# Palletizing robot arm for carton lines

**Who needs it**
- Builders of packaging lines, who fit the arm and its gripper into their own cells. Their customers want to replace hand stacking.

**What it must do**
- Carry 100 kg at the tool face, gripper included.
- Grip cartons of up to 30 kg, 320 to 440 mm across, and keep them level.
- Reach 2,300 mm from the turning axis, all round.
- Set carton bases down 550 to 2,000 mm above the floor, at 1,700 to 2,200 mm from the axis. Pallets stand on conveyors.
- Turn about its base at 140°/s. Turn the carton at 350°/s, through ±270°.
- Return to a taught place within ±1 mm.

**Limits**
- At most 1,700 kg with stand and gripper, so that a two-tonne truck can place it.
- Stand within 1,000 × 1,000 mm on the floor.

**What it must fit**
- Floor bolts of 160 kg palletizers: eight M20, on 640 × 540 and 540 × 640 mm, so that buyers can use their own frame.
- Their tool face: bore 63 mm, ten M10 and two 10 mm dowels on a 125 mm circle.
- 400 V three-phase, air at 0.5 MPa. The control cabinet is a separate job.

**Safety and surroundings**
- ISO 10218-1, inside a fence.
- Arm and carton stay up if power or air fails.
- Each main axis stops mechanically from full speed with full load.
- Packing halls with cardboard dust, 5 to 40 °C, two shifts.

**Business**
- 150 a year, at a middle price: cost matters, but less than standstill.
- We have machining, sheet-metal, welding and assembly shops. Suppliers offer castings, forgings, extrusions, mouldings, gears, springs, coatings, drives and controls.

---

## What 100 kg at full stretch asks

I take a 1,200 mm lower arm, a 1,400 mm forearm and a shoulder 160 mm ahead of the turning axis. With the lower arm 67.5° forward and the forearm 17.5° below level, reach is 160 + 1,109 + 1,335 = 2,604 mm.

For the loads I estimate 35 kg for the wrist, 80 kg for the forearm and 115 kg for the lower arm.

- **Tilting at the base:** about 5.7 kN·m at full reach.
- **Elbow:** 135 kg × 9.81 × 1.4 m, plus 0.5 kN·m for the forearm, is 2.35 kN·m with the forearm level.
- **Shoulder, 77° forward:** 215 kg × 9.81 × 1.17 m, plus 0.6 kN·m for the lower arm, is 3.1 kN·m.

The jaw tips hang 576 mm below the wrist pivot. A 505 mm stand puts the shoulder at 1,850 mm, which suits pallets on conveyors.

## Keeping weight off the arm

| Choice | Taken | Alternative | Why it loses |
|---|---|---|---|
| Arm drives | Ball screws on levers | Reducers on the pivots | The shoulder needs one of the swing's size: 80 kg, against 12 kg for screw, nut and thrust bearing, before their case and belts |
| Elbow drive | Behind the column, through a crank and link | Motor and such a reducer at the elbow | 116 kg × 9.81 × 1.17 m adds 1.3 kN·m to the shoulder |
| Level carton | Two parallel rods | A motor at the wrist pivot | A fifth drive, and some 11 kg more at full reach |
| Shoulder balance | Springs | Weight on the arm's tail | 1.29 kN·m on 214 mm takes 610 kg |
| Crash stops | Steel that folds | Elastic blocks | For 4.8 kJ in 110 mm a linear spring peaks at 87 kN, a folding tube at 49 kN |

Screws cost range. The shoulder moves from 10° back to 77° forward, the forearm from 3° above level to 75° below. The controller must also keep 45 to 140° between them, and the elbow nut 732 to 1,323 mm from its strut's pivot. The required stacking zone lies inside all these limits: its lowest, nearest place, with the lower arm 61° forward and the forearm 69° below level, puts the nut at 1,314 mm, and its highest, farthest place at 816 mm.

## Four axes, from motor to load

**Swing.** A 35 N·m motor drives through 34 and 112 teeth and a 35.61:1 hollow cycloidal reducer, 117:1 in all. At 75 % efficiency that gives 3.1 kN·m, and 7.7 kN·m at peak. 140°/s needs 2,740 rpm of the motor's 4,000. The reducer's own bearings take 20 kN·m of tilting, so no second bearing is needed.

**Shoulder.** The same motor drives a 50 × 16 screw through two belts, 26 to 56 teeth: 35 × 2.15 × 2π × 0.9 / 0.016 = 26.6 kN. The shortest lever, 119 mm, comes at full lean and still gives 3.2 kN·m against 3.1. Two spring cans pull with 8.3 kN on 155 mm there and add 1.29 kN·m. Either belt must hold the arm alone, at a pull of about 0.9 kN that is still to be checked against its rating.

**Elbow.** A 48 N·m motor turns a 50 × 36 screw directly: 48 × 2π × 0.9 / 0.036 = 7.5 kN. With the forearm level the lever is about 450 mm, so 3.4 kN·m meet 2.35. The lever shrinks as the forearm steepens, but so does the load. The steep lead keeps the screw at 1,840 rpm, below its estimated first bending mode, 2,650 rpm at an 800 mm stroke. On long strokes the controller must slow it.

**Tool.** 2.4 N·m through 81:1 at 77 % efficiency gives about 150 N·m. 100 kg spread over the 700 × 420 mm gripper is 5.6 kg·m², which reaches 350°/s in 0.23 s.

## Stopping when the control does not

- **Swing:** a lug pushes a dog along a track in the base, which allows a full turn. Beyond ±180° the dog folds a tube: 49 kN × 110 mm = 5.4 kJ, against an estimated 4.8 kJ.
- **Shoulder:** two turned cups at each end fold at about 130 kN. 15 mm takes the 2 kJ estimated for arm, load and rotor, and the cups hold the arm up even without its screw, at some 11 kN.
- **Elbow:** a thin sleeve at each end of the screw folds to take an estimated 1.3 kJ. By a handbook estimate the 1.5 mm wall folds at some 37 kN. A 38 mm sleeve would fold over about 26 mm and take only 1.0 kJ, so each is 55 mm long: about 38 mm of folding takes 1.4 kJ. The added 17 mm comes off the elbow's stroke at either end, and the screw keeps its length and speed. Whether the sleeves suffice is still the least certain point, which crush tests have to settle before release. If the motor still pushes with 7.5 kN, it adds 0.3 kJ, too much for them: the elbow needs end switches that cut its drive, as swing and shoulder have, or stronger sleeves. A urethane buffer limits the angle between the two arms; whether it can stop them from full speed has yet to be calculated.

All folded pieces are replaced after a crash. Every motor has a spring-applied brake.

## Pieces a shop can make 150 times a year

| Pieces | Material | Process and what it asks |
|---|---|---|
| Base, turntable, screw housing, counterweights | Cast iron | Sand casting; 1.2° draft, 3 mm stock on machined faces |
| Lower arm, forearm, crank, wrist housing, belt case | Ductile iron | Cored sand casting; arm walls of 10 and 9 mm, openings that carry the cores |
| Turret, stand, link, rods | Steel S235 | Cut plate, bent sheet, sawn tube; welded, joints machined afterwards |
| Strut legs, tail plates, covers, guard | Steel S235 | Laser-cut, bent or milled where needed |
| Pins, shafts, flange, nut blocks | C45; 42CrMo4 for crank pins, long pins, buffer pin and elbow shaft | Turned or milled; stub pins, buffer pin and elbow shaft ground |
| Swing pinion | 16MnCr5 | Hobbed, case-hardened |
| Crush cups, tubes, screw sleeves | Steel S235 | Turned or bent; soft, so that they fold |
| Balancer springs | Spring steel | Coiled, shot-peened, preset |
| Gripper frame, bars, carriages, jaws | Aluminium 6061-T6 | Laser-cut or sawn, then machined |
| Piston guides; jaw pads; battery board | Acetal; natural rubber; FR4 | Turned; die-cut; circuit board |

Castings suit the arms, whose hollow sections taper and carry bosses. The turret is flat walls and right angles, so plate does it without a large pattern. Four 6.35 mm walls and a 19 mm deck close it against twist.

I buy motors, reducers, ball screws, bearings, belts, rails, cylinders, valves and the rotary feed-through.

## Grip and lines

The pads open from 288 to 488 mm. The front cylinder presses with 840 N, so at a friction of 0.5 two pads hold 840 N against a 294 N carton. Closed-centre valves with checks keep the air in.

Power, signal and air rise through the reducer's 64 mm bore and twist 180° either way over 0.85 m. Three 8 mm leads then run in a conduit with slack loops at shoulder, elbow and wrist.

## Building and servicing it

1. Weld and machine stand and turret.
2. Join turntable, reducer and base upside down, then set them on the stand.
3. Fit the swing motor, then lower the turret over it.
4. Build both screw drives on the bench, where their locknuts lie open.
5. Lower in the arm with its shoulder drive and crank, then the elbow drive.
6. Add forearm, link, balancer, wrist and gripper; lay the cables and fit the covers.

Jack screws hold the balancer springs while its pins are out. Covers open on the harness, belts and wrist plugs. Pins through reamed holes give each axis its zero.

## Check against the brief

| Target | Verdict |
|---|---|
| 100 kg at the tool face | Static drive torque suffices; strength of the whole arm to be tested |
| 30 kg cartons, 320 to 440 mm | Width met, 288 to 488 mm; grip at full speed to be tested |
| Cartons stay level | Met by the two parallel rods, each as long as its arm, on equal 130 mm levers |
| Reach 2,300 mm, all round | Met: 2,600 mm, ±180° |
| Carton bases 550 to 2,000 mm | Met: tips reach from 520 to 2,250 mm throughout the zone |
| 140°/s swing; 350°/s and ±270° tool | Motor speeds suffice, tool turns ±360°; loaded speed to be tested |
| ±1 mm | To be tested |
| 1,700 kg | Estimated 1,350 kg; to be weighed |
| Stand within 1,000 mm square | Met: 868 mm over its feet |
| Floor bolts, tool face, 400 V, 0.5 MPa | Met: eight M20 on 640 × 540 and 540 × 640 mm; bore 63 mm, ten M10 and two 10 mm dowels on 125 mm; 400 V motors; jaws sized for 0.5 MPa |
| Arm and carton stay up | Brakes and valve checks provided; to be tested |
| Mechanical stops | Provided, the elbow's for 1.4 kJ against 1.3 by estimate, but 1.6 if its motor still pushes, so it must change; all to be tested, the elbow's first |
| ISO 10218-1 | To be assessed with the controller |
| Dust, 5 to 40 °C, two shifts | To be tested, once the life of screws, bearings and springs is worked out |
| 150 a year | Processes suit it; shop hours not yet added up |
| Middle price | Not costed |

I accept three trade-offs: the jaws cannot serve pallets on the floor, the controller must limit the two arm axes together, and a crash uses up its stop.

design.py (build123d, millimetres) builds the pieces and their assembly, and ends with product, the parts list, where each made piece names the folder of its shop programs. Its other words: bodies: what moves as one, the first standing still; joins: how the copies of a body hold; joints: a tree, each at 0 in the pose drawn; stops: copies that meet at the end of a range; loops: pins that close a linkage; couples: gears, screws, belts and cables; followers: pushed along until they touch; springs: their two ends; cables: drawn only; order: each copy with the way it comes from, and how far; show: about six seconds of the product at work; stands: false if it is held, hung or bolted down; mounted: what a wall, door or bench holds; pushed: stays until it is moved on; yearly: how many are made in a year; spec: the ratings, loads, sizes and flows of such a product; drives: what moves each axis; tools: tool points with their payload; unit: two parts of one bought reducer or screw. Part 1 of 5:

FILE: design.py
"""Four-axis carton palletizer: swing on a cycloidal reducer, shoulder and elbow on ball screws, wrist kept level by rods."""
import math
from bisect import bisect
from contextlib import contextmanager
from functools import cache
from typing import NamedTuple

from build123d import *

# Open edges that neither the chamfer mill nor the tumbler reaches are filed 0.2 to 0.5 before coating.


def polar(r, angle, o=(0, 0)):
    return o[0] + r * math.cos(math.radians(angle)), o[1] + r * math.sin(math.radians(angle))


def heading(a, b):
    return math.degrees(math.atan2(b[1] - a[1], b[0] - a[0]))


def plus(a, b):
    return a[0] + b[0], a[1] + b[1]


def ring(pcd, count, start=0, o=(0, 0)):
    return [polar(pcd / 2, start + 360 * k / count, o) for k in range(count)]


def grid(dx, dy, o=(0, 0)):
    return [(o[0] + a * dx / 2, o[1] + b * dy / 2) for a, b in ((-1, -1), (1, -1), (1, 1), (-1, 1))]


# ================================================================ main sizes
SHEET, WALL, JAW_PLATE, KEEPER, LID, PLATE, SLAB = 1.9, 6.35, 9.53, 12.7, 15.88, 19.05, 25.4  # stock thicknesses
DRAFT, STOCK = 1.2, 3  # sand castings: draft in degrees, machining stock
PRINT = 25  # how far a core runs on into the mould

ARM, ARM_TAIL, FOREARM, CRANK, LEVER = 1200, 220, 1400, 275, 130  # centre distances
ARM_ANGLE, FOREARM_ANGLE, BASE_ANGLE = 147, 42.5, -50
NEAR_LEVER_ANGLE, FAR_LEVER_ANGLE = 137, 33
ARM_RANGE, FOREARM_RANGE, OPENING, ELBOW_STROKE = (80, 167), (-3, 75), (45, 140), (732, 1323)  # the last two tie the first two: arm to forearm, strut's pivot to its nut
STAND_H, TABLE_H = 505, 215  # floor to base face; base face to turntable top
TABLE_Z = STAND_H + TABLE_H

# pivots in the arm's plane, as (x, z); the swing axis is x = 0
SHOULDER = (-160, 1850)
ELBOW = polar(ARM, ARM_ANGLE, SHOULDER)
WRIST = polar(-FOREARM, FOREARM_ANGLE, ELBOW)
CRANK_PIVOT = polar(-ARM_TAIL, ARM_ANGLE, SHOULDER)
LINK_ON_CRANK, NUT_ON_CRANK, WEIGHT_ON_CRANK = polar(CRANK, FOREARM_ANGLE), (437, 165), (570, 243)
LINK_FOOT, LINK_HEAD = plus(CRANK_PIVOT, LINK_ON_CRANK), plus(ELBOW, LINK_ON_CRANK)
ELBOW_NUT = plus(CRANK_PIVOT, NUT_ON_CRANK)
STRUT_PIVOT = (290, 775)
TRUNNION_ON_CHEEK, BALANCER_ON_CHEEK, ROD_ON_CHEEK = (-175, -190), (0, 155), polar(LEVER, FAR_LEVER_ANGLE)
TRUNNION, BALANCER_FOOT = plus(SHOULDER, TRUNNION_ON_CHEEK), plus(SHOULDER, BALANCER_ON_CHEEK)
POST_AT = 800  # shoulder to the balancer's post
BALANCER_HEAD = polar(POST_AT, ARM_ANGLE, SHOULDER)
ROD_ON_WRIST = polar(LEVER, NEAR_LEVER_ANGLE)

# bearings as bore, outside, width. Stub pins carry sealed spherical rollers, BS2-2210 and BS2-2206, which do not force a fork apart and bear its misalignment;
# the elbow's through shaft carries tapered rollers 32012, the rod pins 6205 or NUP 205, the screws ZKLF 40115
BIG, SMALL, TAPERED, ROD_BEARING, THRUST = (50, 90, 28), (30, 62, 25), (60, 95, 23), (25, 52, 15), (40, 115, 46)
BIG_CAP, BIG_CAP_T, BIG_PCD, BIG_SPIGOT, BIG_REACH = 150, 16, 118, 80, 32  # reach: cap's seat to its bearing
SMALL_CAP, SMALL_CAP_T, SMALL_PCD, SMALL_SPIGOT, SMALL_REACH = 90, 12, 68, 45, 30
TIGHT = 0.04  # the outer rings turn under their load, so their seats are P7; that takes 0.03 of the spherical rollers' C3 clearance, 0.04 to 0.075
BIG_SEAT, SMALL_SEAT, TAPERED_SEAT, ROD_SEAT = (size[1] - TIGHT for size in (BIG, SMALL, TAPERED, ROD_BEARING))
BIG_CORE, SMALL_CORE, CAGE_ROOM = 78, 50, 86  # the openings behind the bearing seats; those behind tapered rollers are milled
MASTER_PIN = 10  # each axis has two reamed holes that line up in this pose, where a pin gives it its zero

# half widths across the arm's plane, from the outside in
COLUMN_HALF = 205
CHEEK_FACE = COLUMN_HALF - WALL
CHEEK_SPOT = 2
PIN_FACE = CHEEK_FACE - CHEEK_SPOT
HUB_FACE = PIN_FACE - BIG_REACH
CRANK_FACE, CRANK_SIDE, CRANK_GAP, CRANK_RIB = 158, 152, 131, 112
TAIL_FACE, TAIL_GAP, BLOCK_FACE = CRANK_FACE - BIG_REACH, 84, 72  # a hook spanner goes between the tail and the nut block
LONG_REACH = CRANK_FACE - BLOCK_FACE
FORK_FACE, FORK_GAP, FOREARM_FACE = 116, 74, 50
LINK_HEAD_FACE = FOREARM_FACE + PLATE - BIG_REACH
TIP_FACE, TIP_GAP = 108, 83
WRIST_FACE = TIP_FACE - SMALL_REACH
LEVER_GAP, ROD_COLLAR, LONG_COLLAR = 4, 6, 20
NEAR_LEVER_FACE = FORK_FACE + LEVER_GAP + PLATE

# ================================================================ features
PITCH = {3: 0.5, 4: 0.7, 5: 0.8, 6: 1, 8: 1.25, 10: 1.5, 12: 1.75, 16: 2, 20: 2.5, 25: 1.5, 32: 1.5, 40: 1.5, 45: 1.5}
CLEAR = {4: 4.5, 5: 5.5, 6: 6.6, 8: 9, 10: 11, 12: 13.5, 16: 17.5, 20: 22}
COUNTERBORE = {6: 11, 8: 15, 10: 18, 12: 20, 16: 26, 20: 33}
UP = (Align.CENTER, Align.CENTER, Align.MIN)
CENTRE, KEY_PLAY = [(0, 0)], 0.02  # keys are h9, so none is wider than drawn
SLOT_PLAY = 1  # of two dowels one sits in a reamed hole, and the other in a slot that is this much longer toward the first


class Holes(NamedTuple):
    """Like holes in one face. kind: drill, tap, ream, flat (a counterbore), pocket (milled) or seat (bored to a fit).
    cored: what is open before machining; under: how far the face lies below what a tool holder must clear; lead: the lead-in chamfer; fine: a fine pitch."""
    what: str
    kind: str
    plane: Plane
    points: list
    d: float
    depth: float
    through: bool = False
    cored: float = 0
    under: float = 0
    lead: float = 0
    fine: float = 0

    def pitch(self):
        return self.fine or PITCH[self.d]

    def spots(self):
        return [self.plane.from_local_coords(p) for p in self.points]

    def tapped(self):
        return self.depth + 2.2 * self.pitch() * self.through

    def full(self):
        return self.depth + (2 * self.pitch() if self.kind == "tap" else 1 if self.kind == "ream" else 0) * (not self.through)

    def drilled(self, d):
        return round(self.full() + 0.3 * d + self.through * (3 * self.pitch() if self.kind == "tap" else 2), 2)


def top(z):
    return Plane((0, 0, z), (1, 0, 0), (0, 0, 1))


def under(z):
    return Plane((0, 0, z), (1, 0, 0), (0, 0, -1))


def flank(y):
    """The face at y that looks away from the middle; its points are (x, z) for y < 0 and (x, -z) for y > 0."""
    return Plane((0, y, 0), (1, 0, 0), (0, math.copysign(1, y), 0))


def end(x):
    """The face at x that looks away from the middle; its points are (y, z) for x > 0 and (y, -z) for x < 0."""
    return Plane((x, 0, 0), (0, 1, 0), (math.copysign(1, x), 0, 0))


def mirrored(points):
    return [(x, -y) for x, y in points]


def both(what, kind, half, points, *sizes, **words):
    """The same holes in the faces at z = half and z = -half."""
    return [Holes(what, kind, top(half), points, *sizes, **words), Holes(what, kind, under(-half), mirrored(points), *sizes, **words)]


def sunk(what, plane, points, size, thickness, sink, **words):
    """Clearance holes with counterbores for socket screws."""
    return [Holes(what, "drill", plane, points, CLEAR[size], thickness, True, **words), Holes(what, "flat", plane, points, COUNTERBORE[size], sink, **words)]


def machine(features):
    """Cuts the features out of the part that is being built. Blind taps and reamed holes are drilled on past their depth."""
    for h in features:
        r = h.d / 2
        line = [(0, 0.5), (r + h.lead, 0.5), *([(r + h.lead, 0), (r, -h.lead)] if h.lead else []), (r, -h.depth - 0.5 * h.through)]
        if h.kind in ("tap", "ream") and not h.through:
            core = round(h.d - h.pitch(), 1) / 2 if h.kind == "tap" else r - 0.15
            line += [(core, -h.depth), (core, -h.full())]
        tool = Solid.revolve(half_section([*line, (0, line[-1][1])]), 360, Axis.Z)
        add([h.plane.location * Pos(p) * tool for p in h.points], mode=Mode.SUBTRACT)


def half_section(points):
    return Face(Wire.make_polygon([(r, 0, z) for r, z in points]))


def turned(outside, inside=(), features=()):
    """A lathe piece between two (radius, z) outlines, with its holes."""
    with BuildPart() as piece:
        revolve(half_section([*outside, *(list(inside)[::-1] or [(0, outside[-1][1]), (0, outside[0][1])])]), Axis.Z)
        machine(features)
    return piece.part


def rim(d, z0, z1, chamfer=0.5):
    """The outline of a plain diameter with both edges broken; a negative chamfer gives a bore's."""
    return [(d / 2 - chamfer, z0), (d / 2, z0 + abs(chamfer)), (d / 2, z1 - abs(chamfer)), (d / 2 - chamfer, z1)]


def steps(*rows):
    """The outline of a stepped round part from rows (diameter, from z, to z)."""
    return [p for d, z0, z1 in rows for p in ((d / 2, z0), (d / 2, z1))]


def rounded(corners):
    """A flat outline through corners (x, y, radius)."""
    with BuildSketch() as sketch:
        Polygon(*[c[:2] for c in corners], align=None)
        for x, y, r in corners:
            if r:
                fillet(sketch.vertices().sort_by_distance((x, y, 0))[0], r)
    face = sketch.face()
    return face if face.normal_at().Z > 0 else -face


def belted(a, ra, b, rb):
    """The outline round two circles and their common tangents."""
    way, lean = heading(a, b), math.degrees(math.acos((ra - rb) / math.dist(a, b)))
    with BuildSketch() as sketch:
        with BuildLine():
            ThreePointArc(polar(ra, way + lean, a), polar(-ra, way, a), polar(ra, way - lean, a))
            Line(polar(ra, way - lean, a), polar(rb, way - lean, b))
            ThreePointArc(polar(rb, way - lean, b), polar(rb, way, b), polar(rb, way + lean, b))
            Line(polar(rb, way + lean, b), polar(ra, way + lean, a))
        make_face()
    return sketch.face()


def sector(inner, outer, start, stop, corner=0):
    """A flat piece of a ring between two angles."""
    with BuildSketch() as sketch:
        Circle(outer)
        Circle(inner, mode=Mode.SUBTRACT)
        Polygon((0, 0), *(polar(2 * outer, 180 + k * (stop - start) / 2) for k in (-1, 0, 1)), align=None, mode=Mode.INTERSECT)
        if corner:
            fillet(sketch.vertices(), corner)
    return sketch.face().rotate(Axis.Z, (start + stop) / 2 - 180)


def dowel_slot(dowels, d):
    """The slot for the second of two dowels."""
    return Pos(dowels[1]) * SlotCenterToCenter(SLOT_PLAY, d, heading(*dowels), mode=Mode.PRIVATE).face()


def plate(outline, thickness, features=(), slot=None):
    with BuildPart() as piece:
        extrude(outline, thickness, dir=(0, 0, 1))
        machine(features)
        if slot:
            extrude(slot, thickness, dir=(0, 0, 1), mode=Mode.SUBTRACT)
    return piece.part


def box_tube(size, length, features=()):
    """A length of hollow section (width, height, wall, corner radius) along Z."""
    w, h, wall, r = size
    with BuildPart() as piece:
        with BuildSketch():
            RectangleRounded(w, h, r)
            RectangleRounded(w - 2 * wall, h - 2 * wall, r - wall, mode=Mode.SUBTRACT)
        extrude(amount=length)
        machine(features)
    return piece.part


class Bend(NamedTuple):
    """A bend that starts at (x, y) of the flat, across the way (degrees) in which its flange lies; a positive angle folds up."""
    start: tuple
    way: float
    angle: float
    radius: float
    thickness: float

    def k(self):
        return 0.38 if self.radius <= self.thickness else 0.43 if self.radius <= 3 * self.thickness else 0.5

    def length(self):
        return math.radians(abs(self.angle)) * (self.radius + self.k() * self.thickness)


def folded(flat, bends, features=()):
    """Sheet metal: the flat, folded at each bend in turn, the outermost first."""
    t = bends[0].thickness
    sheet = extrude(flat, t, dir=(0, 0, 1), mode=Mode.PRIVATE).solid()
    for b in bends:
        frame = Pos(b.start) * Rot(0, 0, b.way)
        sheet = sheet.moved(frame.inverse())
        stays, flange = sheet.split(Plane.YZ, Keep.BOTTOM), sheet.split(Plane.YZ.offset(b.length()), Keep.TOP)
        hinge = Axis((0, 0, t + b.radius if b.angle > 0 else -b.radius), (0, -1 if b.angle > 0 else 1, 0))
        edge = flange.translate((-b.length(), 0, 0))
        root = edge.faces().filter_by(Plane.YZ).sort_by(Axis.X)[0]
        sheet = stays.fuse(Solid.revolve(root, abs(b.angle), hinge), edge.rotate(hinge, abs(b.angle))).clean().solid().moved(frame)
    with BuildPart() as piece:
        add(sheet)
        machine(features)
    return piece.part


def boss(at, r, high, low=None, stock=0):
    """A cast boss along Z, r at its faces and drafted from the parting z = 0; low=0 leaves the lower half off."""
    low, slope = high if low is None else low, math.tan(math.radians(DRAFT))
    waist = r + slope * high
    below = [(0, -low - stock), (waist - slope * (low + stock), -low - stock)] if low else [(0, 0)]
    return Pos(at) * Solid.revolve(half_section([*below, (waist, 0), (r - slope * stock, high + stock), (0, high + stock)]), 360, Axis.Z)


def pad(at, r, foot, face, stock=0):
    """A low cast pad from z = foot out to z = face, its flank sloped into the wall."""
    way = math.copysign(1, face)
    return Pos(at) * Solid.revolve(half_section([(0, foot), (r + 0.3 * abs(face - foot), foot), (r - 0.3 * stock, face + way * stock), (0, face + way * stock)]), 360, Axis.Z)


def drafted(outline, high, low=None, edge=0):
    """A cast block on an outline, drafted both ways from z = 0, its outer edges rounded."""
    with BuildPart() as block:
        extrude(outline, high, dir=(0, 0, 1), taper=DRAFT)
        extrude(-outline.faces()[0], high if low is None else low, taper=DRAFT)
        if edge:
            fillet(block.faces().sort_by(Axis.Z)[0].edges() + block.faces().sort_by(Axis.Z)[-1].edges(), edge)
    return block.part.solid()


def core_box(x0, x1, y0, y1, half, r):
    """A block of core sand, all edges rounded."""
    box = Solid.make_box(x1 - x0, y1 - y0, 2 * half, Plane((x0, y0, -half)))
    return box.fillet(r, box.edges())


def core_block(corners, half, r):
    """The same on any outline."""
    block = Solid.extrude(Face(Wire.make_polygon([(x, y, -half) for x, y in corners])), (0, 0, 2 * half))
    return block.fillet(r, block.edges())


def core_pin(at, d, z0, z1):
    return Solid.make_cylinder(d / 2, z1 - z0, Plane((*at, z0)))


def limb(rows, corner, wall=0, span=None, count=17):
    """A cast limb along X through rows (x, half depth, half width): rounded box sections, drafted from z = 0, on curves that never overshoot.
    With wall it is the room inside, over span."""
    xs = [r[0] for r in rows]
    rates = [[(b[i] - a[i]) / (b[0] - a[0]) for i in (1, 2)] for a, b in zip(rows, rows[1:])]
    slopes = [rates[0], *([2 * p * q / (p + q) if p * q > 0 else 0 for p, q in zip(a, b)] for a, b in zip(rates, rates[1:])), rates[-1]]
    x0, x1 = span or (xs[0], xs[-1])
    sections = []
    for x in (x0 + (x1 - x0) * i / (count - 1) for i in range(count)):
        k = min(bisect(xs, x), len(xs) - 1) - 1
        h = xs[k + 1] - xs[k]
        t = (x - xs[k]) / h
        deep, wide = ((1 + 2 * t) * (1 - t) ** 2 * a + t * (1 - t) ** 2 * h * p + t * t * (3 - 2 * t) * b + t * t * (t - 1) * h * q - wall
                      for a, b, p, q in zip(rows[k][1:], rows[k + 1][1:], slopes[k], slopes[k + 1]))
        lean, r = deep - wide * math.tan(math.radians(DRAFT)), corner - wall
        outline = rounded([(deep, 0, 0), (lean, wide, r), (-lean, wide, r), (-deep, 0, 0), (-lean, -wide, r), (lean, -wide, r)])
        sections.append(Plane.YZ.offset(x) * outline.outer_wire())
    return Solid.make_loft(sections)


def casting(pattern, core, features):
    """A finished casting: its outer body less its core, then machined."""
    with BuildPart() as piece:
        add(pattern)
        add(core, mode=Mode.SUBTRACT)
        machine(features)
    return piece.part


def gear(module, teeth, backlash, phase=0):
    """An involute spur gear's outline, 20 degrees, with a tooth on +X unless phase (in pitches) says otherwise."""
    pitch, base = module * teeth / 2, module * teeth / 2 * math.cos(math.radians(20))
    involute = lambda r: math.tan(a := math.acos(min(base / r, 1))) - a
    half = lambda r: math.degrees((math.pi * module / 2 - backlash) / (2 * pitch) + involute(pitch) - involute(r))
    radii, edges = (pitch - 1.25 * module, pitch - 0.1 * module, pitch + module), []
    for a in (360 * (k + phase) / teeth for k in range(teeth)):
        rise, fall = [polar(r, a - half(r)) for r in radii], [polar(r, a + half(r)) for r in radii[::-1]]
        edges += [Edge.make_three_point_arc(*rise), Edge.make_three_point_arc(rise[2], polar(radii[2], a), fall[0]), Edge.make_three_point_arc(*fall),
                  Edge.make_line(fall[2], polar(radii[0], a + 360 / teeth - half(radii[0])))]
    return Face(Wire(edges))


def keyway(key, z0, z1, play=0.0):
    """A parallel key (width, height over the axis) on +X, or with play its way in a hub."""
    return Solid.make_box(key[1] + 8 * play, key[0] + 2 * play, z1 - z0, Plane((0, -key[0] / 2 - play, z0)))


def big_fork(half, at, thickness, cored):
    """Bores and tapped circles for two large stub pins."""
    return both("pin bore", "seat", half, [at], BIG_SPIGOT, thickness, True, cored=cored, lead=1) + both("pin screws", "tap", half, ring(BIG_PCD, 6, 0, at), 10, thickness, True)


def small_fork(half, at, thickness, cored, tapped=0):
    """Bores and tapped circles for two small stub pins; in a thick wall the threads are blind, tapped deep."""
    return both("pin bore", "seat", half, [at], SMALL_SPIGOT, thickness, True, cored=cored, lead=1) + both("pin screws", "tap", half, ring(SMALL_PCD, 4, 45, at), 8, tapped or thickness, not tapped)


def tapered_seats(half, at, depth):
    """Seats for two tapered roller bearings, and behind them room for their cages, down to depth."""
    return (both("elbow bearing", "seat", half, [at], TAPERED_SEAT, TAPERED[2], cored=BIG_CORE, lead=1)
            + both("cage's room", "pocket", half - TAPERED[2], [at], CAGE_ROOM, depth - TAPERED[2], True, cored=BIG_CORE, under=TAPERED[2]))


def small_seats(half):
    """Seats for two small bearings in the flanks of a solid block, relieved for the inner rings."""
    return [h for y in (half, -half) for h in (Holes("bearing seat", "seat", flank(y), CENTRE, SMALL_SEAT, SMALL[2], lead=0.5), Holes("relief", "flat", flank(y), CENTRE, SMALL_CORE, SMALL[2] + 2))]


ROD_PIN_SINK = 4.5


def rod_anchor(plane, at, depth, through):
    """Pilot and thread for a rod pin."""
    return [Holes("rod pin screw", "tap", plane, [at], 12, depth, through), Holes("rod pin pilot", "seat", plane, [at], ROD_BEARING[0], ROD_PIN_SINK + 0.5, lead=0.5)]


# ================================================================ stand
STAND, LEG, BEAM, FOOT = 800, (152.4, 152.4, WALL, 2 * WALL), (203.2, 101.6, WALL, 2 * WALL), 240
STAND_TOP_T = 23  # faced after welding
LEG_AT, LEG_LENGTH, BEAM_LENGTH = (STAND - LEG[0]) / 2 - 10, STAND_H - STAND_TOP_T - PLATE, STAND - 2 * LEG[0] - 20
ANCHORS = grid(640, 540) + grid(540, 640)  # the floor face of 160 kg palletizers, eight M20
STAND_TOP = RectangleRounded(STAND, STAND, 15) - Circle(200)
STAND_TOP_HOLES = [Holes("base bolts", "tap", top(STAND_TOP_T), ANCHORS, 20, STAND_TOP_T, True)]
STAND_TOP_TOOLING = sunk("fixture screws", top(STAND_TOP_T), ring(600, 8, 22.5), 8, STAND_TOP_T, 6)  # under the base
STAND_FOOT = RectangleRounded(FOOT, FOOT, 15)
STAND_FOOT_HOLES = [Holes("floor anchors", "drill", top(PLATE), grid(FOOT - 50, FOOT - 50), 20, PLATE, True), Holes("vent", "drill", top(PLATE), CENTRE, 20, PLATE, True)]
BEAM_HOLES = [Holes("vent", "drill", end(-BEAM[0] / 2), [(0, -BEAM_LENGTH / 2)], 8, WALL, True)]


def make_stand_top():
    return plate(STAND_TOP, STAND_TOP_T, STAND_TOP_HOLES + STAND_TOP_TOOLING)


def make_stand_foot():
    return plate(STAND_FOOT, PLATE, STAND_FOOT_HOLES)


def make_stand_leg():
    return box_tube(LEG, LEG_LENGTH)


def make_stand_beam():
    return box_tube(BEAM, BEAM_LENGTH, BEAM_HOLES)


# ================================================================ base and turntable
BASE, BASE_T, DRUM_R, DRUM_H = 690, 28, 290, 130
# hollow cycloidal reducer of size 320, whose own main bearings carry the arm
REDUCER_SEAT, REDUCER_H, CARRIER_D, CARRIER_PCD, CASE_D, CASE_PCD, CASE_PILOT = 50, 96, 320, 260, 440, 400, 353
LAND_Z = REDUCER_SEAT + REDUCER_H  # where the turntable sits on the reducer
DECK_UNDER, PILOT = 34, 5
PORT_FACE, PORT_W, PORT_H, PORT_Z, PORT_WINDOW = 340, 240, 122, 72, 34  # connector box
SWITCHES, SWING_MASTER = [(-80, 310), (80, 310)], (-105, 300)
SWING_CAM_FROM, SWING_CAM_HALF = 312, 30  # a cam in the skirt covers one switch 44 degrees before each end and the other at 16; braking from top speed takes 36
# swing stop: a lug in the turntable pushes a dog along a covered track in the base, so that the swing is a full turn; 2 degrees past it the dog meets a crush tube.
# The tube folds at 49 kN over 110 mm, 5.4 kJ, and is then renewed; top speed at full reach with the rated load is 4.8 kJ
TRACK_R, TRACK_W, TRACK_WALL, TRACK_TOP, TRACK_DEEP = 263, 38, 20, 134, 36
LUG_HALF, NOSE_HALF, DOG_HALF, SWING_SPARE, CRUSH_ARC, CRUSH_STROKE, ABUTMENT = 5, 6, 19, 2, 40, 26, 6  # degrees
DOG_PLAY, DOG_H, NOSE_W, CRUSH_D, CRUSH_WALL = 0.3, 82.55, 24, 28.575, 2.1
STOP_PLUG_D, STOP_PLUG_T = 28, 4  # a urethane plug in the mouth of each crush tube and cup takes light touches
TRACK_FLOOR, DOG_TRAVEL = TRACK_TOP - TRACK_DEEP, LUG_HALF + NOSE_HALF + SWING_SPARE
CRUSH_FROM = DOG_HALF + DOG_TRAVEL + heading((0, 0), (TRACK_R - STOP_PLUG_D / 2, STOP_PLUG_T))
TRACK_HALF = CRUSH_FROM + CRUSH_ARC + 0.2


def on_track(width, half, corner=0, middle=90):
    return sector(TRACK_R - width / 2, TRACK_R + width / 2, middle - half, middle + half, corner)


TRACK = on_track(TRACK_W, TRACK_HALF, 8.5)
TRACK_SCREWS = [polar(TRACK_R + s * (TRACK_W + TRACK_WALL) / 2, 90 + a) for s in (-1, 1) for a in (-72, -45, -27, -9, 9, 27, 45, 72)]
CRUSH_SCREW_AT = CRUSH_ARC - 3
CRUSH_SCREW = Holes("screw", "drill", top(CRUSH_D / 2), [polar(TRACK_R, CRUSH_SCREW_AT)], CLEAR[6], CRUSH_D, True)
CRUSH_TAPS = Holes("crush tube screws", "tap", top(TRACK_FLOOR), [polar(TRACK_R, 90 + s * (CRUSH_FROM + CRUSH_SCREW_AT)) for s in (-1, 1)], 6, 19, True, under=TRACK_DEEP)
TRUNK_CLAMP_AT, TRUNK_CLAMP_SCREWS = 157, (-62, 46)
PORT_SCREWS = grid(PORT_W - 36, 56)
BASE_BOLTS = Holes("floor bolts", "drill", top(BASE_T - 2), ANCHORS, CLEAR[20], BASE_T - 2, True)
CARRIER_BOLTS = Holes("carrier screws", "drill", under(DECK_UNDER + 2), [polar(CARRIER_PCD / 2, a + 16 * k) for a in (90, 210, 330) for k in range(-2, 3)], CLEAR[16], REDUCER_SEAT - DECK_UNDER - 2, True, under=DECK_UNDER)
BASE_HOLES = [
    Holes("reducer seat", "seat", top(REDUCER_SEAT + PILOT), CENTRE, CARRIER_D + 0.15, PILOT, cored=120, lead=1),
    BASE_BOLTS._replace(plane=under(0)), Holes("spot faces", "flat", top(BASE_T), ANCHORS, 40, 2, under=DRUM_H - BASE_T),
    CARRIER_BOLTS._replace(plane=under(DECK_UNDER), depth=REDUCER_SEAT + PILOT - DECK_UNDER), Holes("spot faces", "flat", under(DECK_UNDER), CARRIER_BOLTS.points, 28, 2, under=DECK_UNDER),
    Holes("trunk clamp screws", "tap", under(DECK_UNDER), [(x, -TRUNK_CLAMP_AT) for x in TRUNK_CLAMP_SCREWS], 6, 13, under=DECK_UNDER),
    Holes("track cover screws", "tap", top(TRACK_TOP), TRACK_SCREWS, 8, 19), CRUSH_TAPS,
    Holes("mastering hole", "ream", top(PORT_H), [SWING_MASTER], MASTER_PIN, 12, under=TRACK_TOP - PORT_H),
    Holes("swing switches", "tap", top(PORT_H), SWITCHES, 12, PORT_H - PORT_Z - PORT_WINDOW + 2, True, under=TRACK_TOP - PORT_H, fine=1)]
DRAINS = Holes("drains, which also take the fixture's screws", "drill", top(REDUCER_SEAT + PILOT), ring(342, 6), 8, REDUCER_SEAT + PILOT - DECK_UNDER, True)
PORT_TAPS = Holes("connector plate screws", "tap", flank(PORT_FACE), [(x, z - PORT_Z) for x, z in PORT_SCREWS], 6, 12)


def base_body(stock=0):
    with BuildPart() as body:
        with BuildSketch():
            RectangleRounded(BASE, BASE, 30)
        extrude(amount=BASE_T, taper=2)
        fillet(body.faces().sort_by(Axis.Z)[-1].edges(), 4)
        Cone(DRUM_R + 3, DRUM_R, DRUM_H, align=UP)
        fillet(body.edges().filter_by(GeomType.CIRCLE).filter_by(lambda e: e.radius > DRUM_R and abs(e.center().Z - BASE_T) < 0.01), 6)
        for angle, reach in [(a, 400) for a in (45, 135, 225, 315)] + [(a, 352) for a in (15, 165, 195, 255, 285, 345)]:  # gussets
            foot = Rot(0, 0, angle) * Pos((reach + DRUM_R - 10) / 2, 0, BASE_T - 2) * Face.make_rect(reach - DRUM_R + 10, 18)
            loft([foot, Rot(0, 0, angle) * Pos(DRUM_R - 3, 0, DRUM_H - 8) * Face.make_rect(14, 12)])
        with BuildSketch(top(BASE_T - 4)):
            with Locations((0, PORT_FACE - 54.5)):
                RectangleRounded(PORT_W, 118, 10)
        extrude(amount=PORT_H - BASE_T + 4, taper=DRAFT)
        if stock:
            extrude(body.faces().sort_by(Axis.Z)[0], stock)
        # the cup, whose floor is a cone from the deck up to the drum
        revolve(half_section([(0, REDUCER_SEAT + PILOT), (178, REDUCER_SEAT + PILOT), (270, 112), (275, 118), (276, DRUM_H + 1), (0, DRUM_H + 1)]), Axis.Z, mode=Mode.SUBTRACT)
        extrude(Pos(0, 0, BASE_T - 3) * on_track(TRACK_W + 2 * TRACK_WALL + 4, TRACK_HALF + ABUTMENT, 5), TRACK_TOP + stock - BASE_T + 3, taper=DRAFT)
        if not stock:
            extrude(Pos(0, 0, TRACK_FLOOR) * TRACK, TRACK_DEEP, mode=Mode.SUBTRACT)
    return body.part


def base_core():
    """The room under deck and cone, the cable way and the connector box."""
    with BuildPart() as core:
        room = [(0, -PRINT), (273, -PRINT), (274, 80), (266, 84), (186, DECK_UNDER), (65, DECK_UNDER), (64, REDUCER_SEAT + PILOT + PRINT), (0, REDUCER_SEAT + PILOT + PRINT)]
        revolve(half_section(room), Axis.Z)
        add(Pos(0, 0, PORT_Z) * core_box(-88, 88, 294, PORT_FACE + PRINT + 10, PORT_WINDOW, 6))
        add(Pos(0, 0, PORT_Z - 18) * core_box(-84, 84, 240, 320, 24, 6))
        with Locations((0, PORT_FACE + 20, BASE_T + 2)):  # shapes the connector plate's face
            Box(PORT_W + 10, 40, PORT_H - BASE_T + 4, align=UP)
    return core.part


def make_base():
    return casting(base_body(), base_core(), [*BASE_HOLES, DRAINS, PORT_TAPS])


class Shell(NamedTuple):
    """A round flange socket and its place on the connector plate."""
    at: tuple
    barrel: float
    flange: float
    screws: float


POWER_SOCKET, SIGNAL_SOCKET = SOCKETS = Shell((-50, 0), 60, 70, 55.6), Shell((17, 0), 44, 51, 39.7)  # shell sizes 40 and 28, so that their plugs cannot be swapped
AIR_PORT, PLATE_EARTH = (68, 0), (46, -26)
CONNECTOR_PLATE = RectangleRounded(PORT_W - 14, 78, 6)
CONNECTOR_T = WALL
CONNECTOR_HOLES = [Holes("screws", "drill", top(CONNECTOR_T), PORT_SCREWS, CLEAR[6], CONNECTOR_T, True),
                   *(Holes("socket", "drill", top(CONNECTOR_T), [s.at], s.barrel + 0.5, CONNECTOR_T, True) for s in SOCKETS),
                   Holes("air union", "drill", top(CONNECTOR_T), [AIR_PORT], 20.5, CONNECTOR_T, True), Holes("earth screw", "tap", top(CONNECTOR_T), [PLATE_EARTH], 6, CONNECTOR_T, True),
                   Holes("socket screws", "tap", top(CONNECTOR_T), [p for s in SOCKETS for p in grid(s.screws, s.screws, s.at)], 4, CONNECTOR_T, True)]


def make_connector_plate():
    return plate(CONNECTOR_PLATE, CONNECTOR_T, CONNECTOR_HOLES)


DOG, DOG_NOSE, DOG_T = on_track(TRACK_W - 2 * DOG_PLAY, DOG_HALF, 2, 0), on_track(NOSE_W, NOSE_HALF, 2, 0), TRACK_DEEP - DOG_PLAY
TRACK_COVER = on_track(TRACK_W + 2 * TRACK_WALL, TRACK_HALF + ABUTMENT - 1, 5) - on_track(NOSE_W + 2, NOSE_HALF + DOG_TRAVEL + CRUSH_STROKE + 1, 5)
TRACK_COVER_HOLES = [Holes("screws", "drill", top(KEEPER), TRACK_SCREWS, CLEAR[8], KEEPER, True)]


def make_swing_dog():
    with BuildPart() as piece:
        extrude(DOG, DOG_T)
        extrude(DOG_NOSE, DOG_H)
    return piece.part


def make_crush_tube():
    with BuildPart() as piece:
        with BuildSketch(Plane.XZ):
            with Locations((TRACK_R, 0)):
                Circle(CRUSH_D / 2)
                Circle(CRUSH_D / 2 - CRUSH_WALL, mode=Mode.SUBTRACT)
        revolve(axis=Axis.Z, revolution_arc=CRUSH_ARC)
        machine([CRUSH_SCREW])
    return piece.part


def make_track_cover():
    return plate(TRACK_COVER, KEEPER, TRACK_COVER_HOLES)


TABLE_R, TABLE_FLAT, TABLE_T, BRIM_T, SKIRT_H, LAND_IN, LAND_OUT = 355, 332, 18, 26, 80, 171, 218
LAND = LAND_Z - TABLE_H  # below the turntable's top
MODULE, PINION_TEETH, WHEEL_TEETH, BACKLASH, GEAR_W, SWING_REDUCTION = 2, 34, 112, 0.08, 24, 35.61
SWING_MOTOR = (-MODULE * (PINION_TEETH + WHEEL_TEETH) / 2, 0)
MOTOR_PILOT, MOTOR_PCD, MOTOR_FLANGE, MOTOR_FLANGE_T, MOTOR_SHAFT, MOTOR_SHAFT_L, MOTOR_KEY = 114.3, 200, 180, 20, 35, 60, (10, 20.5)  # 180 mm servo flange
CABLE_TUBE, SEAL = (64, 75), (75, 95, 10)
TURRET_BOLTS = [(x, y) for x in (-220, -130, -40, 50, 140) for y in (-228, 228)]
FOOT_BOLTS, GREASE_PORTS = grid(44, 76), [(185, -16), (185, 16)]
TURRET_DOWELS, FOOT_DOWELS = [(-175, -228), (-175, 228)], [(0, -56), (0, 56)]
CASE_TAPS = Holes("reducer screws", "tap", under(LAND), ring(CASE_PCD, 16, 11.25), 16, 28, under=12)
TABLE_HOLES = [
    Holes("reducer pilot", "seat", under(LAND), CENTRE, CASE_PILOT + 0.15, 8, cored=2 * LAND_IN - 4, under=12, lead=1), CASE_TAPS,
    Holes("mastering hole", "ream", top(0), [polar(math.hypot(*SWING_MASTER), heading((0, 0), SWING_MASTER) + BASE_ANGLE)], MASTER_PIN, BRIM_T, True),
    Holes("motor pilot", "seat", top(0), [SWING_MOTOR], MOTOR_PILOT + 0.1, TABLE_T, True, cored=104, lead=1),
    Holes("seal seat", "seat", top(0), CENTRE, SEAL[1], SEAL[2], cored=84, lead=1),
    Holes("grease nipple and vent", "tap", top(0), GREASE_PORTS, 6, TABLE_T, True),
    Holes("turret and strut foot dowels", "ream", top(0), TURRET_DOWELS + [plus(p, (STRUT_PIVOT[0], 0)) for p in FOOT_DOWELS], 12, 14),
    Holes("motor, turret and strut foot screws", "tap", top(0), ring(MOTOR_PCD, 4, 45, SWING_MOTOR) + TURRET_BOLTS + [plus(p, (STRUT_PIVOT[0], 0)) for p in FOOT_BOLTS], 12, BRIM_T, True)]
DIMPLE, LUG_DROP = 8, 57
TABLE_TOOLING = Holes("fixture screws", "drill", top(-DIMPLE), [(x, s * y) for x, y in ((-190, 180), (95, 226)) for s in (1, -1)], 8, BRIM_T - DIMPLE, True)  # under the turret


def turntable_body(stock=0):
    with BuildPart() as body:
        revolve(half_section([(0, -SKIRT_H), (TABLE_R + 1, -SKIRT_H), (TABLE_R - 0.5, -22), (TABLE_FLAT, 0), *([(TABLE_FLAT - stock, stock)] if stock else []), (0, stock)]), Axis.Z)
        fillet(body.edges().filter_by(GeomType.CIRCLE).filter_by(lambda e: abs(e.center().Z + 22) < 0.01), 14)
        with Locations(TABLE_TOOLING.spots()):
            Cone(10, 14, DIMPLE + STOCK + 1, align=UP, mode=Mode.SUBTRACT)
    return body.part


def turntable_core(stock=0):
    """The closed gear room and the skirt, with the cam for the switches and the lug that meets the dog."""
    land = LAND - stock
    with BuildPart() as core:
        room = [(0, -SKIRT_H - PRINT), (TABLE_R - 12, -SKIRT_H - PRINT), (TABLE_R - 12, -BRIM_T - 10), (TABLE_R - 22, -BRIM_T), (LAND_OUT + 3, -BRIM_T), (LAND_OUT, -BRIM_T - 3), (LAND_OUT, land), (LAND_IN, land),
                (LAND_IN, -TABLE_T - 3), (LAND_IN - 3, -TABLE_T), (42, -TABLE_T), (42, PRINT), (0, PRINT)]
        revolve(half_section(room), Axis.Z)
        add(core_pin(SWING_MOTOR, 84, LAND + 6.5, -TABLE_T - 5))
        add(core_pin(SWING_MOTOR, 104, -TABLE_T - 6, PRINT))
        add(Pos(0, 0, -TABLE_T - 7) * core_box(LAND_IN - 20, GREASE_PORTS[0][0] + 9, -25, 25, 7, 3))  # the grease's way
        for inner, half, drop in ((SWING_CAM_FROM, SWING_CAM_HALF, SKIRT_H), (LAND_OUT - 10, LUG_HALF, LUG_DROP)):
            extrude(Pos(0, 0, -drop) * sector(inner, TABLE_R, 180 - half, 180 + half, 3), drop, mode=Mode.SUBTRACT)
    return core.part


def make_turntable():
    return casting(turntable_body(), turntable_core(), [*TABLE_HOLES, TABLE_TOOLING])


PINION_HUB, PINION_L = 56, 50
PINION_BLANK = [(MODULE * (PINION_TEETH + 2) / 2, 0), (MODULE * (PINION_TEETH + 2) / 2, GEAR_W), (PINION_HUB / 2, GEAR_W), *rim(PINION_HUB, GEAR_W, PINION_L, 1)[2:]]
PINION_BORE = rim(MOTOR_SHAFT + 0.02, 0, PINION_L, -1)
PINION_SET_SCREW = Holes("set screw", "tap", end(-PINION_HUB / 2), [(0, -38)], 8, (PINION_HUB - MOTOR_SHAFT) / 2 + 0.5, True)


def make_swing_pinion():
    with BuildPart() as piece:
        extrude(gear(MODULE, PINION_TEETH, BACKLASH), GEAR_W)
        revolve(half_section([(0, GEAR_W), *PINION_BLANK[2:], (0, PINION_L)]), Axis.Z)
        revolve(half_section([(0, 0), *PINION_BORE, (0, PINION_L)]), Axis.Z, mode=Mode.SUBTRACT)
        add(keyway(MOTOR_KEY, 0, PINION_L, KEY_PLAY), mode=Mode.SUBTRACT)
        machine([PINION_SET_SCREW])
    return piece.part


# ================================================================ turret: a weldment of bent and flat plate; four walls and a deck close the column, and the cheeks stand on the deck
COLUMN_FRONT, COLUMN_REAR, BOX_REAR = -445, -45, 150
TURRET_FOOT_T = 22  # faced after welding; the piece lies with that face up
COLUMN_FOOT, BOX_TOP, DECK_TOP, REAR_WALL_TOP, COLUMN_TOP = TABLE_Z + TURRET_FOOT_T, 950, 1510, 1530, 1720
CORNER, FRONT_FLANGE = 16, 70
TURRET_FOOT = rounded([(COLUMN_FRONT - 8, -213, 28), (-290, -213, 40), (-240, -248, 30), (BOX_REAR + 18, -248, 30), (BOX_REAR + 18, 248, 30), (-240, 248, 30), (-290, 213, 40), (COLUMN_FRONT - 8, 213, 28)])
TURRET_FOOT -= Pos(-115, 0) * RectangleRounded(370, 230, 30)  # the swing motor and the harness pass
TURRET_FOOT_HOLES = [Holes("screws", "drill", top(TURRET_FOOT_T), TURRET_BOLTS, CLEAR[12], TURRET_FOOT_T, True), Holes("dowels", "ream", top(TURRET_FOOT_T), TURRET_DOWELS, 12, TURRET_FOOT_T, True)]
TURRET_FOOT_TOOLING = sunk("fixture screws", top(TURRET_FOOT_T), [(x, y) for x in (-390, -140, 110) for y in (-160, 160)], 8, TURRET_FOOT_T, 6)  # inside the column, which they drain
COVER_SCREWS = [(y, z) for y in (-155, 155) for z in (-400, -200, 0, 200, 400)]
COVER_Z = (COLUMN_FOOT + COLUMN_TOP) / 2
BOARD_AT, BOARD_SPAN = (-125, 1390), 60
CLAMP_AT = (-385, 1380)  # holds the shoulder motor's cables
GROMMET, SWITCH_GROMMET_AT = 40, (-220, 1430)  # the shoulder switches' leads come in through the far side
SIDE_COVER_AT, HAND_HOLE = (52, 852), 100  # the side cover opens on the harness where it leaves the reducer
SIDE_COVER_SCREWS = grid(150, 150, SIDE_COVER_AT)


def make_turret_foot():
    return plate(TURRET_FOOT, TURRET_FOOT_T, TURRET_FOOT_HOLES + TURRET_FOOT_TOOLING)


def side_sheet(near):
    """Flat, bend and holes of a side wall, drawn in x and z; its front edge is folded in to carry the cover."""
    corner = Bend((COLUMN_FRONT + CORNER + WALL, 0), 180, -90 if near else 90, CORNER, WALL)
    front = corner.start[0] - corner.length() - (FRONT_FLANGE - CORNER - WALL)
    flat = rounded([(front, COLUMN_FOOT, 0), (BOX_REAR + 6, COLUMN_FOOT, 0), (BOX_REAR + 6, BOX_TOP + 6, 20), (COLUMN_REAR + 6, BOX_TOP + 6, 20), (COLUMN_REAR + 6, COLUMN_TOP, 10), (front, COLUMN_TOP, 0)])
    flat -= Pos(TRUNNION) * Circle(SMALL_CAP / 2 + 3)
    flat -= Pos(SIDE_COVER_AT) * Circle(HAND_HOLE / 2) if near else Pos(SWITCH_GROMMET_AT) * Circle(GROMMET / 2)
    inward = COLUMN_HALF - COVER_SCREWS[-1][0]
    holes = [Holes("cover screws", "tap", end(COLUMN_FRONT), [(COVER_Z + z, inward - WALL if near else -inward) for y, z in COVER_SCREWS if y > 0], 6, WALL, True)]
    board = [Holes("board screws", "drill", top(WALL), [plus(BOARD_AT, (0, s * BOARD_SPAN / 2)) for s in (-1, 1)], CLEAR[4], WALL, True)]
    cover = [Holes("side cover screws", "tap", top(WALL), SIDE_COVER_SCREWS, 6, WALL, True)]
    return flat, [corner], holes + (board + cover if near else [Holes("cable clamp screw", "tap", top(WALL), [CLAMP_AT], 6, WALL, True)])


def make_near_side():
    return folded(*side_sheet(True))


def make_far_side():
    return folded(*side_sheet(False))


FRONT_WINDOWS = [(1010, 200, 300), (1350, 250, 180)]  # height of the middle, width, height: under the cover, for the swing motor and for the terminals
FRONT_WALL = Rectangle(2 * (COLUMN_HALF - FRONT_FLANGE), COLUMN_TOP - COLUMN_FOOT) - [Pos(0, z - COVER_Z) * RectangleRounded(w, h, 45) for z, w, h in FRONT_WINDOWS]
DECK_FRONT, DECK_REAR, DECK_GROMMETS = COLUMN_FRONT + WALL, COLUMN_REAR - WALL, [(-400, -153), (-400, 153)]
DECK = rounded([(DECK_FRONT, -CHEEK_FACE, CORNER + 0.5), (DECK_REAR, -CHEEK_FACE, 0), (DECK_REAR, CHEEK_FACE, 0), (DECK_FRONT, CHEEK_FACE, CORNER + 0.5)]) - [Pos(p) * Circle(GROMMET / 2) for p in DECK_GROMMETS]


def make_front_wall():
    return plate(FRONT_WALL, WALL)


def make_turret_deck():
    return plate(DECK, PLATE)


# shoulder stops: just past each end of its range the lower arm meets two crush cups on the turret, which hold it up even without its screw.
# A pair folds at 130 kN, so the 2 kJ of arm, rated load and rotor at top speed take 15 mm, 3 degrees; the nut has that much more screw
SHOULDER_STOPS, SHOULDER_OVERRUN = (ARM_RANGE[0] - 0.7, ARM_RANGE[1] + 0.7), 3.6
STOP_FACES, STOP_Y, STOP_FACE_HALF = [(308, 174), (270, 26)], 114.5, 18  # radius and angle on the arm: horns on its tail, pads on its underside
CUP_D, CUP_WALL, CUP_L, CUP_FLOOR = 29, 2.5, 46, 6
CRUSH_CUP = rim(CUP_D, 0, CUP_L)
CUP_HOLES = [Holes("screw", "drill", top(CUP_L), CENTRE, CLEAR[8], CUP_L, True), Holes("bore", "flat", top(CUP_L), CENTRE, CUP_D - 2 * CUP_WALL, CUP_L - CUP_FLOOR)]


def cup_seat(k):
    """The face of the stop bracket, about the shoulder, that carries the cup for the range's start (0) or end (1)."""
    radius, angle = STOP_FACES[k][0], STOP_FACES[k][1] + SHOULDER_STOPS[k]
    way = angle + (90, -90)[k]
    return Plane((*polar(-CUP_L - STOP_PLUG_T, way, polar(radius, angle)), SLAB / 2), (*polar(1, angle), 0), (*polar(1, way), 0))


CUP_SEATS = [cup_seat(0), cup_seat(1)]
STOP_BRACKET_HOLES = [Holes("cup screw", "tap", seat, CENTRE, 8, 16) for seat in CUP_SEATS]


def stop_bracket():
    """An L on the deck and the front wall, round the belt case's trunnion."""
    front, foot, crown = DECK_FRONT - SHOULDER[0], DECK_TOP - SHOULDER[1], COLUMN_TOP - SHOULDER[1]
    low, high = ([(*tuple(seat.from_local_coords((s * STOP_FACE_HALF, 0)))[:2], 2) for s in (1, -1)] for seat in CUP_SEATS)
    return rounded([(front, foot, 0), (low[0][0], foot, 0), *low, (high[1][0], low[1][1], 30), *high[::-1], (front, crown, 0)])


def make_stop_bracket():
    return plate(stop_bracket(), SLAB, STOP_BRACKET_HOLES)


def make_crush_cup():
    return turned(CRUSH_CUP, features=CUP_HOLES)


HOOD_HALF, HOOD_DEEP, HOOD_FOOT, HOOD_TOP, HOOD_FLANGE = 100, 140, BOX_TOP + 10, 1340, 30
HOOD_SCREWS = [(s * (HOOD_HALF + 17), z) for s in (-1, 1) for z in (HOOD_FOOT + 40, HOOD_TOP - 40)]

GROMMET_AT, TERMINALS_Z, TERMINAL_SCREWS, WALL_EARTH, TRUNK_CLAMP_Z = (105, -150), 1390, (-112, 112), (100, 1295), 1280


def rear_sheet():
    """Flat, bends and holes of the rear wall: up behind the column, across the gear box, down to the foot."""
    r = 8
    up, down = Bend((COLUMN_REAR + r, 0), 180, 90, r, WALL), Bend((BOX_REAR - r - WALL, 0), 0, -90, r, WALL)
    raised = lambda z: up.start[0] - up.length() - (z - BOX_TOP - r)
    x0, x1 = raised(REAR_WALL_TOP), down.start[0] + down.length() + BOX_TOP - WALL - r - COLUMN_FOOT
    flat = Pos((x0 + x1) / 2, 0) * Rectangle(x1 - x0, 2 * CHEEK_FACE)
    flat -= [Pos(28, 0) * RectangleRounded(110, 150, 20), Pos(raised(1155), 0) * RectangleRounded(170, 150, 20)]  # harness windows
    flat -= Pos(GROMMET_AT) * Circle(GROMMET / 2)
    face = Plane((COLUMN_REAR, 0, WALL - BOX_TOP), (0, 1, 0), (1, 0, 0))
    screws = [*HOOD_SCREWS, *((y, TERMINALS_Z) for y in TERMINAL_SCREWS), *((-x, TRUNK_CLAMP_Z) for x in TRUNK_CLAMP_SCREWS), WALL_EARTH]
    return flat, [up, down], [Holes("hood, terminal box, trunk clamp and earth screws", "tap", face, screws, 6, WALL, True)]


def make_rear_wall():
    return folded(*rear_sheet())


LARGE_GLAND, SMALL_GLAND = 32, 25  # threads
CHEEK_FOOT, CHEEK_FRONT, CHEEK_REAR, CHEEK_GLAND = DECK_TOP - SHOULDER[1], -250, DECK_REAR - SHOULDER[0], (-45, -102)
SHOULDER_MASTER = 100, 160  # radius and angle
# two switches in the far cheek read a cam on the arm's hub, each as (its angle, the arm's angles between which it is covered):
# one drops out just past the range, the other where the arm must begin to brake
SHOULDER_SWITCH_R, SHOULDER_SWITCHES, SWITCH_GAP = 100, [(290, (ARM_RANGE[0] - 0.4, ARM_RANGE[1] + 0.4)), (200, (ARM_RANGE[0] + 15, ARM_RANGE[1] - 25))], 2.5
SHOULDER_SWITCH_TAPS = Holes("shoulder switches", "tap", under(0), mirrored([polar(SHOULDER_SWITCH_R, a) for a, _ in SHOULDER_SWITCHES]), 12, PLATE, True, fine=1)
CHEEK_TOOLING = [(-150, -105), (70, -105)]  # holes for the mill's fixture

def cheek_plate(near):
    """Outline and holes of a cheek, about the shoulder. The near one rises to the balancer's pin, the far one has an ear for the levelling rod."""
    crown = [(CHEEK_REAR, 35, 100), (20, 255, 42)] if near else [(CHEEK_REAR, -30, 30), (185, 30, 38), (125, 105, 38), (-80, 105, 100)]
    outline = rounded([(CHEEK_FRONT, CHEEK_FOOT, 0), (CHEEK_REAR, CHEEK_FOOT, 0), *crown, (CHEEK_FRONT, -115, 60)])
    face, seen = (top(PLATE), list) if near else (under(0), mirrored)
    holes = [Holes("fixture screws", "drill", face, seen(CHEEK_TOOLING), 8, PLATE, True), *rod_anchor(face, seen([BALANCER_ON_CHEEK if near else ROD_ON_CHEEK])[0], PLATE, True)]
    for at, cap, fork in (((0, 0), BIG_CAP, big_fork), (TRUNNION_ON_CHEEK, SMALL_CAP, small_fork)):  # the pins' flanges sit on spot faces, cut with the bores after welding
        bore, taps = fork(0, at, PLATE, 0)[0 if near else 1::2]
        holes += [Holes("spot face", "pocket", face, bore.points, cap + 2, CHEEK_SPOT, cored=bore.d - 3), bore._replace(plane=face, lead=CHEEK_SPOT + 0.5), taps._replace(plane=face)]
    if near:
        return outline, holes + [Holes("gland", "tap", face, [CHEEK_GLAND], LARGE_GLAND, PLATE, True)]
    return outline, holes + [Holes("mastering hole", "ream", face, seen([polar(*SHOULDER_MASTER)]), MASTER_PIN, PLATE, True), SHOULDER_SWITCH_TAPS]


def make_near_cheek():
    outline, holes = cheek_plate(True)
    return plate(outline, PLATE, holes)


def make_far_cheek():
    outline, holes = cheek_plate(False)
    return plate(outline, PLATE, holes)


FRONT_COVER = RectangleRounded(350, COLUMN_TOP - COLUMN_FOOT - 24, 10)
FRONT_COVER_HOLES = [Holes("screws", "drill", top(SHEET), COVER_SCREWS, CLEAR[6], SHEET, True)]


def make_front_cover():
    return plate(FRONT_COVER, SHEET, FRONT_COVER_HOLES)


SIDE_COVER = Pos(SIDE_COVER_AT) * RectangleRounded(190, 190, 10)
SIDE_COVER_HOLES = [Holes("screws", "drill", top(SHEET), SIDE_COVER_SCREWS, CLEAR[6], SHEET, True)]


def make_side_cover():
    return plate(SIDE_COVER, SHEET, SIDE_COVER_HOLES)


def hood_sheet():
    """Flat and bends of the hood over the harness loop: a hat section with a lid folded from its back."""
    r, t = 3, SHEET
    side = Bend((HOOD_HALF - r - t, 0), 0, -90, r, t)
    foot = Bend((side.start[0] + side.length() + HOOD_DEEP - 2 * (r + t), 0), 0, 90, r, t)
    flat_of = lambda y: math.copysign(foot.start[0] + foot.length() + abs(y) - HOOD_HALF - r, y)
    lid = Bend((0, HOOD_TOP), 90, -90, r, t)
    wide, half, far = flat_of(HOOD_HALF + HOOD_FLANGE), side.start[0] - 1, HOOD_TOP + lid.length() + HOOD_DEEP - r - t - 1
    flat = rounded([(-wide, HOOD_FOOT, 5), (wide, HOOD_FOOT, 5), (wide, HOOD_TOP - 1, 5), (half, HOOD_TOP - 1, 0), (half, far, 3), (-half, far, 3), (-half, HOOD_TOP - 1, 0), (-wide, HOOD_TOP - 1, 5)])
    flat -= [Pos(flat_of(y), z) * Circle(CLEAR[6] / 2) for y, z in HOOD_SCREWS]
    other = lambda b: b._replace(start=(-b.start[0], 0), way=180)
    return flat, [lid, foot, other(foot), side, other(side)]


def make_harness_hood():
    return folded(*hood_sheet())


BOARD, BOARD_T, STANDOFF, CELL_AT = (80, 76), 1.6, 15, (-28, 26)  # encoder battery board
BOARD_HOLES = [Holes("screws", "drill", top(BOARD_T), [(0, -BOARD_SPAN / 2), (0, BOARD_SPAN / 2)], 4.3, BOARD_T, True),
               Holes("cell holder", "drill", top(BOARD_T), [plus(CELL_AT, p) for p in ((6, -2.75), (-6, -49.2))], 2.6, BOARD_T, True)]


def make_battery_board():
    return plate(Rectangle(*BOARD), BOARD_T, BOARD_HOLES)


# ================================================================ stub pins: their flanges are the caps on the pivots
PIN_TIGHT, PIN_PLAY = 0.03, 0.02
# the pins slide into their inner rings. Shims on all their shoulders, chosen from 0 to 2 on assembly, take up the width of each fork,
# set each nut block in line with its screw, and leave each pair of bearings that has no locknuts 0.1 of end play
SHIM_T, END_PLAY = 1, 0.1
# the tail's bearings keep the crank's open cheeks from spreading: a locknut clamps each inner ring on its shims, and a circlip stands outside each outer ring
TAIL_SINK, CIRCLIP_T, CIRCLIP_GROOVE = 9, 3, (93.5, 3.15)  # the groove of DIN 472 for a bore of 90
PIN_NUT, PIN_RELIEF = (45, 65, 10), (42.7, 2.5)  # KM 9: thread, outside, width; the relief behind the thread
TAIL_BEARING = TAIL_FACE - TAIL_SINK
PIN_THREAD = CRANK_FACE - TAIL_BEARING + BIG[2] - 1, LONG_REACH - 4


def stub(cap, thick, spigot, reach, bearing, shoulder):
    """Flange, ground spigot for an H7 bore, shoulder for the shim and ground bearing seat, g6."""
    seat, pilot, neck = (bearing[0] - PIN_PLAY) / 2, (spigot - PIN_PLAY) / 2, reach - SHIM_T - END_PLAY / 2
    step = [(pilot, reach - 5), (pilot - 1, reach - 4), (shoulder / 2, reach - 4), (shoulder / 2, neck)]
    return [(cap / 2 - 2, -thick), (cap / 2, 2 - thick), (cap / 2, -0.5), (cap / 2 - 0.5, 0), (pilot, 0), *step, (seat, neck), (seat, reach + bearing[2] - 1), (seat - 1, reach + bearing[2])]


BIG_STUB = BIG_CAP, BIG_CAP_T, BIG_SPIGOT, BIG_REACH, BIG, 57
SHOULDER_PIN = stub(*BIG_STUB)
WRIST_PIN = stub(SMALL_CAP, SMALL_CAP_T, SMALL_SPIGOT, SMALL_REACH, SMALL, 36)
LONG_PIN = stub(SMALL_CAP, SMALL_CAP_T, SMALL_SPIGOT, LONG_REACH, SMALL, 36)
CRANK_SEAT, CRANK_NECK = BIG[0] - PIN_PLAY, CRANK_FACE - TAIL_BEARING - SHIM_T
CRANK_PIN = [*SHOULDER_PIN[:-4], (BIG_STUB[-1] / 2, CRANK_NECK), (CRANK_SEAT / 2, CRANK_NECK), *rim(CRANK_SEAT, CRANK_NECK, PIN_THREAD[0], 1)[2:],
             (PIN_NUT[0] / 2, PIN_THREAD[0]), *rim(PIN_NUT[0], *PIN_THREAD, 1)[2:], *LONG_PIN[-5:]]  # runs on into the shoulder screw's nut block
BIG_PIN_HOLES = [Holes("jacking screws", "tap", under(-BIG_CAP_T), ring(BIG_PCD, 2, 30), 8, BIG_CAP_T, True)] + sunk("screws", under(-BIG_CAP_T), ring(BIG_PCD, 6), 10, BIG_CAP_T, 10)
SMALL_PIN_HOLES = [Holes("jacking screws", "tap", under(-SMALL_CAP_T), ring(SMALL_PCD, 2), 6, SMALL_CAP_T, True)] + sunk("screws", under(-SMALL_CAP_T), ring(SMALL_PCD, 4, 45), 8, SMALL_CAP_T, 7)
ROD_CAP_D, ROD_CAP_T, ROD_NOSE, COLLAR_D = 50, 12, 4, 32  # the cap's thickness counts from the bearing, which it clamps on the pin's collar


def rod_pin(collar):
    """A stud that is pressed into its anchor: pilot, collar and bearing seat."""
    pilot, seat, tip = (ROD_BEARING[0] + PIN_TIGHT) / 2, (ROD_BEARING[0] - PIN_PLAY) / 2, collar + ROD_BEARING[2] - ROD_NOSE - 0.5
    outside = [(pilot - 0.5, -ROD_PIN_SINK), (pilot, 0.5 - ROD_PIN_SINK), (pilot, 0), *steps((COLLAR_D, 0, collar), (2 * seat, collar, tip - 0.5)), (seat - 0.5, tip)]
    return outside, rim(CLEAR[12], -ROD_PIN_SINK, tip, -0.5)


ROD_PIN, LONG_ROD_PIN = rod_pin(ROD_COLLAR), rod_pin(LONG_COLLAR)  # the long one lifts the arm rod over the shoulder's cap
ROD_CAP = ([*rim(ROD_BEARING[0] - 0.05, -ROD_NOSE, 0)[:2], ((ROD_BEARING[0] - 0.05) / 2, 0), *steps((COLLAR_D, 0, 6), (ROD_CAP_D, 6, ROD_CAP_T - 1)), (ROD_CAP_D / 2 - 1, ROD_CAP_T)],
           rim(CLEAR[12], -ROD_NOSE, ROD_CAP_T, -0.5))
END_CAP_T, WEIGHT_CAP_T = 10, 12
END_CAP = rim(70, 0, END_CAP_T, 1), rim(CLEAR[12], 0, END_CAP_T, -0.5)
WEIGHT_CAP = rim(105, 0, WEIGHT_CAP_T, 1.5), rim(CLEAR[20], 0, WEIGHT_CAP_T, -0.5)


def make_shoulder_pin():
    return turned(SHOULDER_PIN, features=BIG_PIN_HOLES)


def make_crank_pin():
    with BuildPart() as piece:
        add(turned(CRANK_PIN, features=BIG_PIN_HOLES))
        with BuildSketch(top(PIN_THREAD[0])):
            Circle(BIG[0] / 2)
            Circle(PIN_RELIEF[0] / 2, mode=Mode.SUBTRACT)
        extrude(amount=PIN_RELIEF[1], mode=Mode.SUBTRACT)
    return piece.part


def make_wrist_pin():
    return turned(WRIST_PIN, features=SMALL_PIN_HOLES)


def make_long_pin():
    return turned(LONG_PIN, features=SMALL_PIN_HOLES)


def make_rod_pin():
    return turned(*ROD_PIN)


def make_long_rod_pin():
    return turned(*LONG_ROD_PIN)


def make_rod_cap():
    return turned(*ROD_CAP)


def make_end_cap():
    return turned(*END_CAP)


def make_weight_cap():
    return turned(*WEIGHT_CAP)


# ================================================================ lower arm: X from the shoulder to the elbow, +Y its underside, +Z the near side
ARM_ROWS = [(-ARM_TAIL, 58, 119), (-100, 86, 122), (40, 104, 127), (300, 112, 131), (600, 104, 127), (900, 88, 115), (ARM, 74, 109)]
ARM_CORNER, ARM_WALL, ARM_CROTCH = 22, 10, ARM - 250
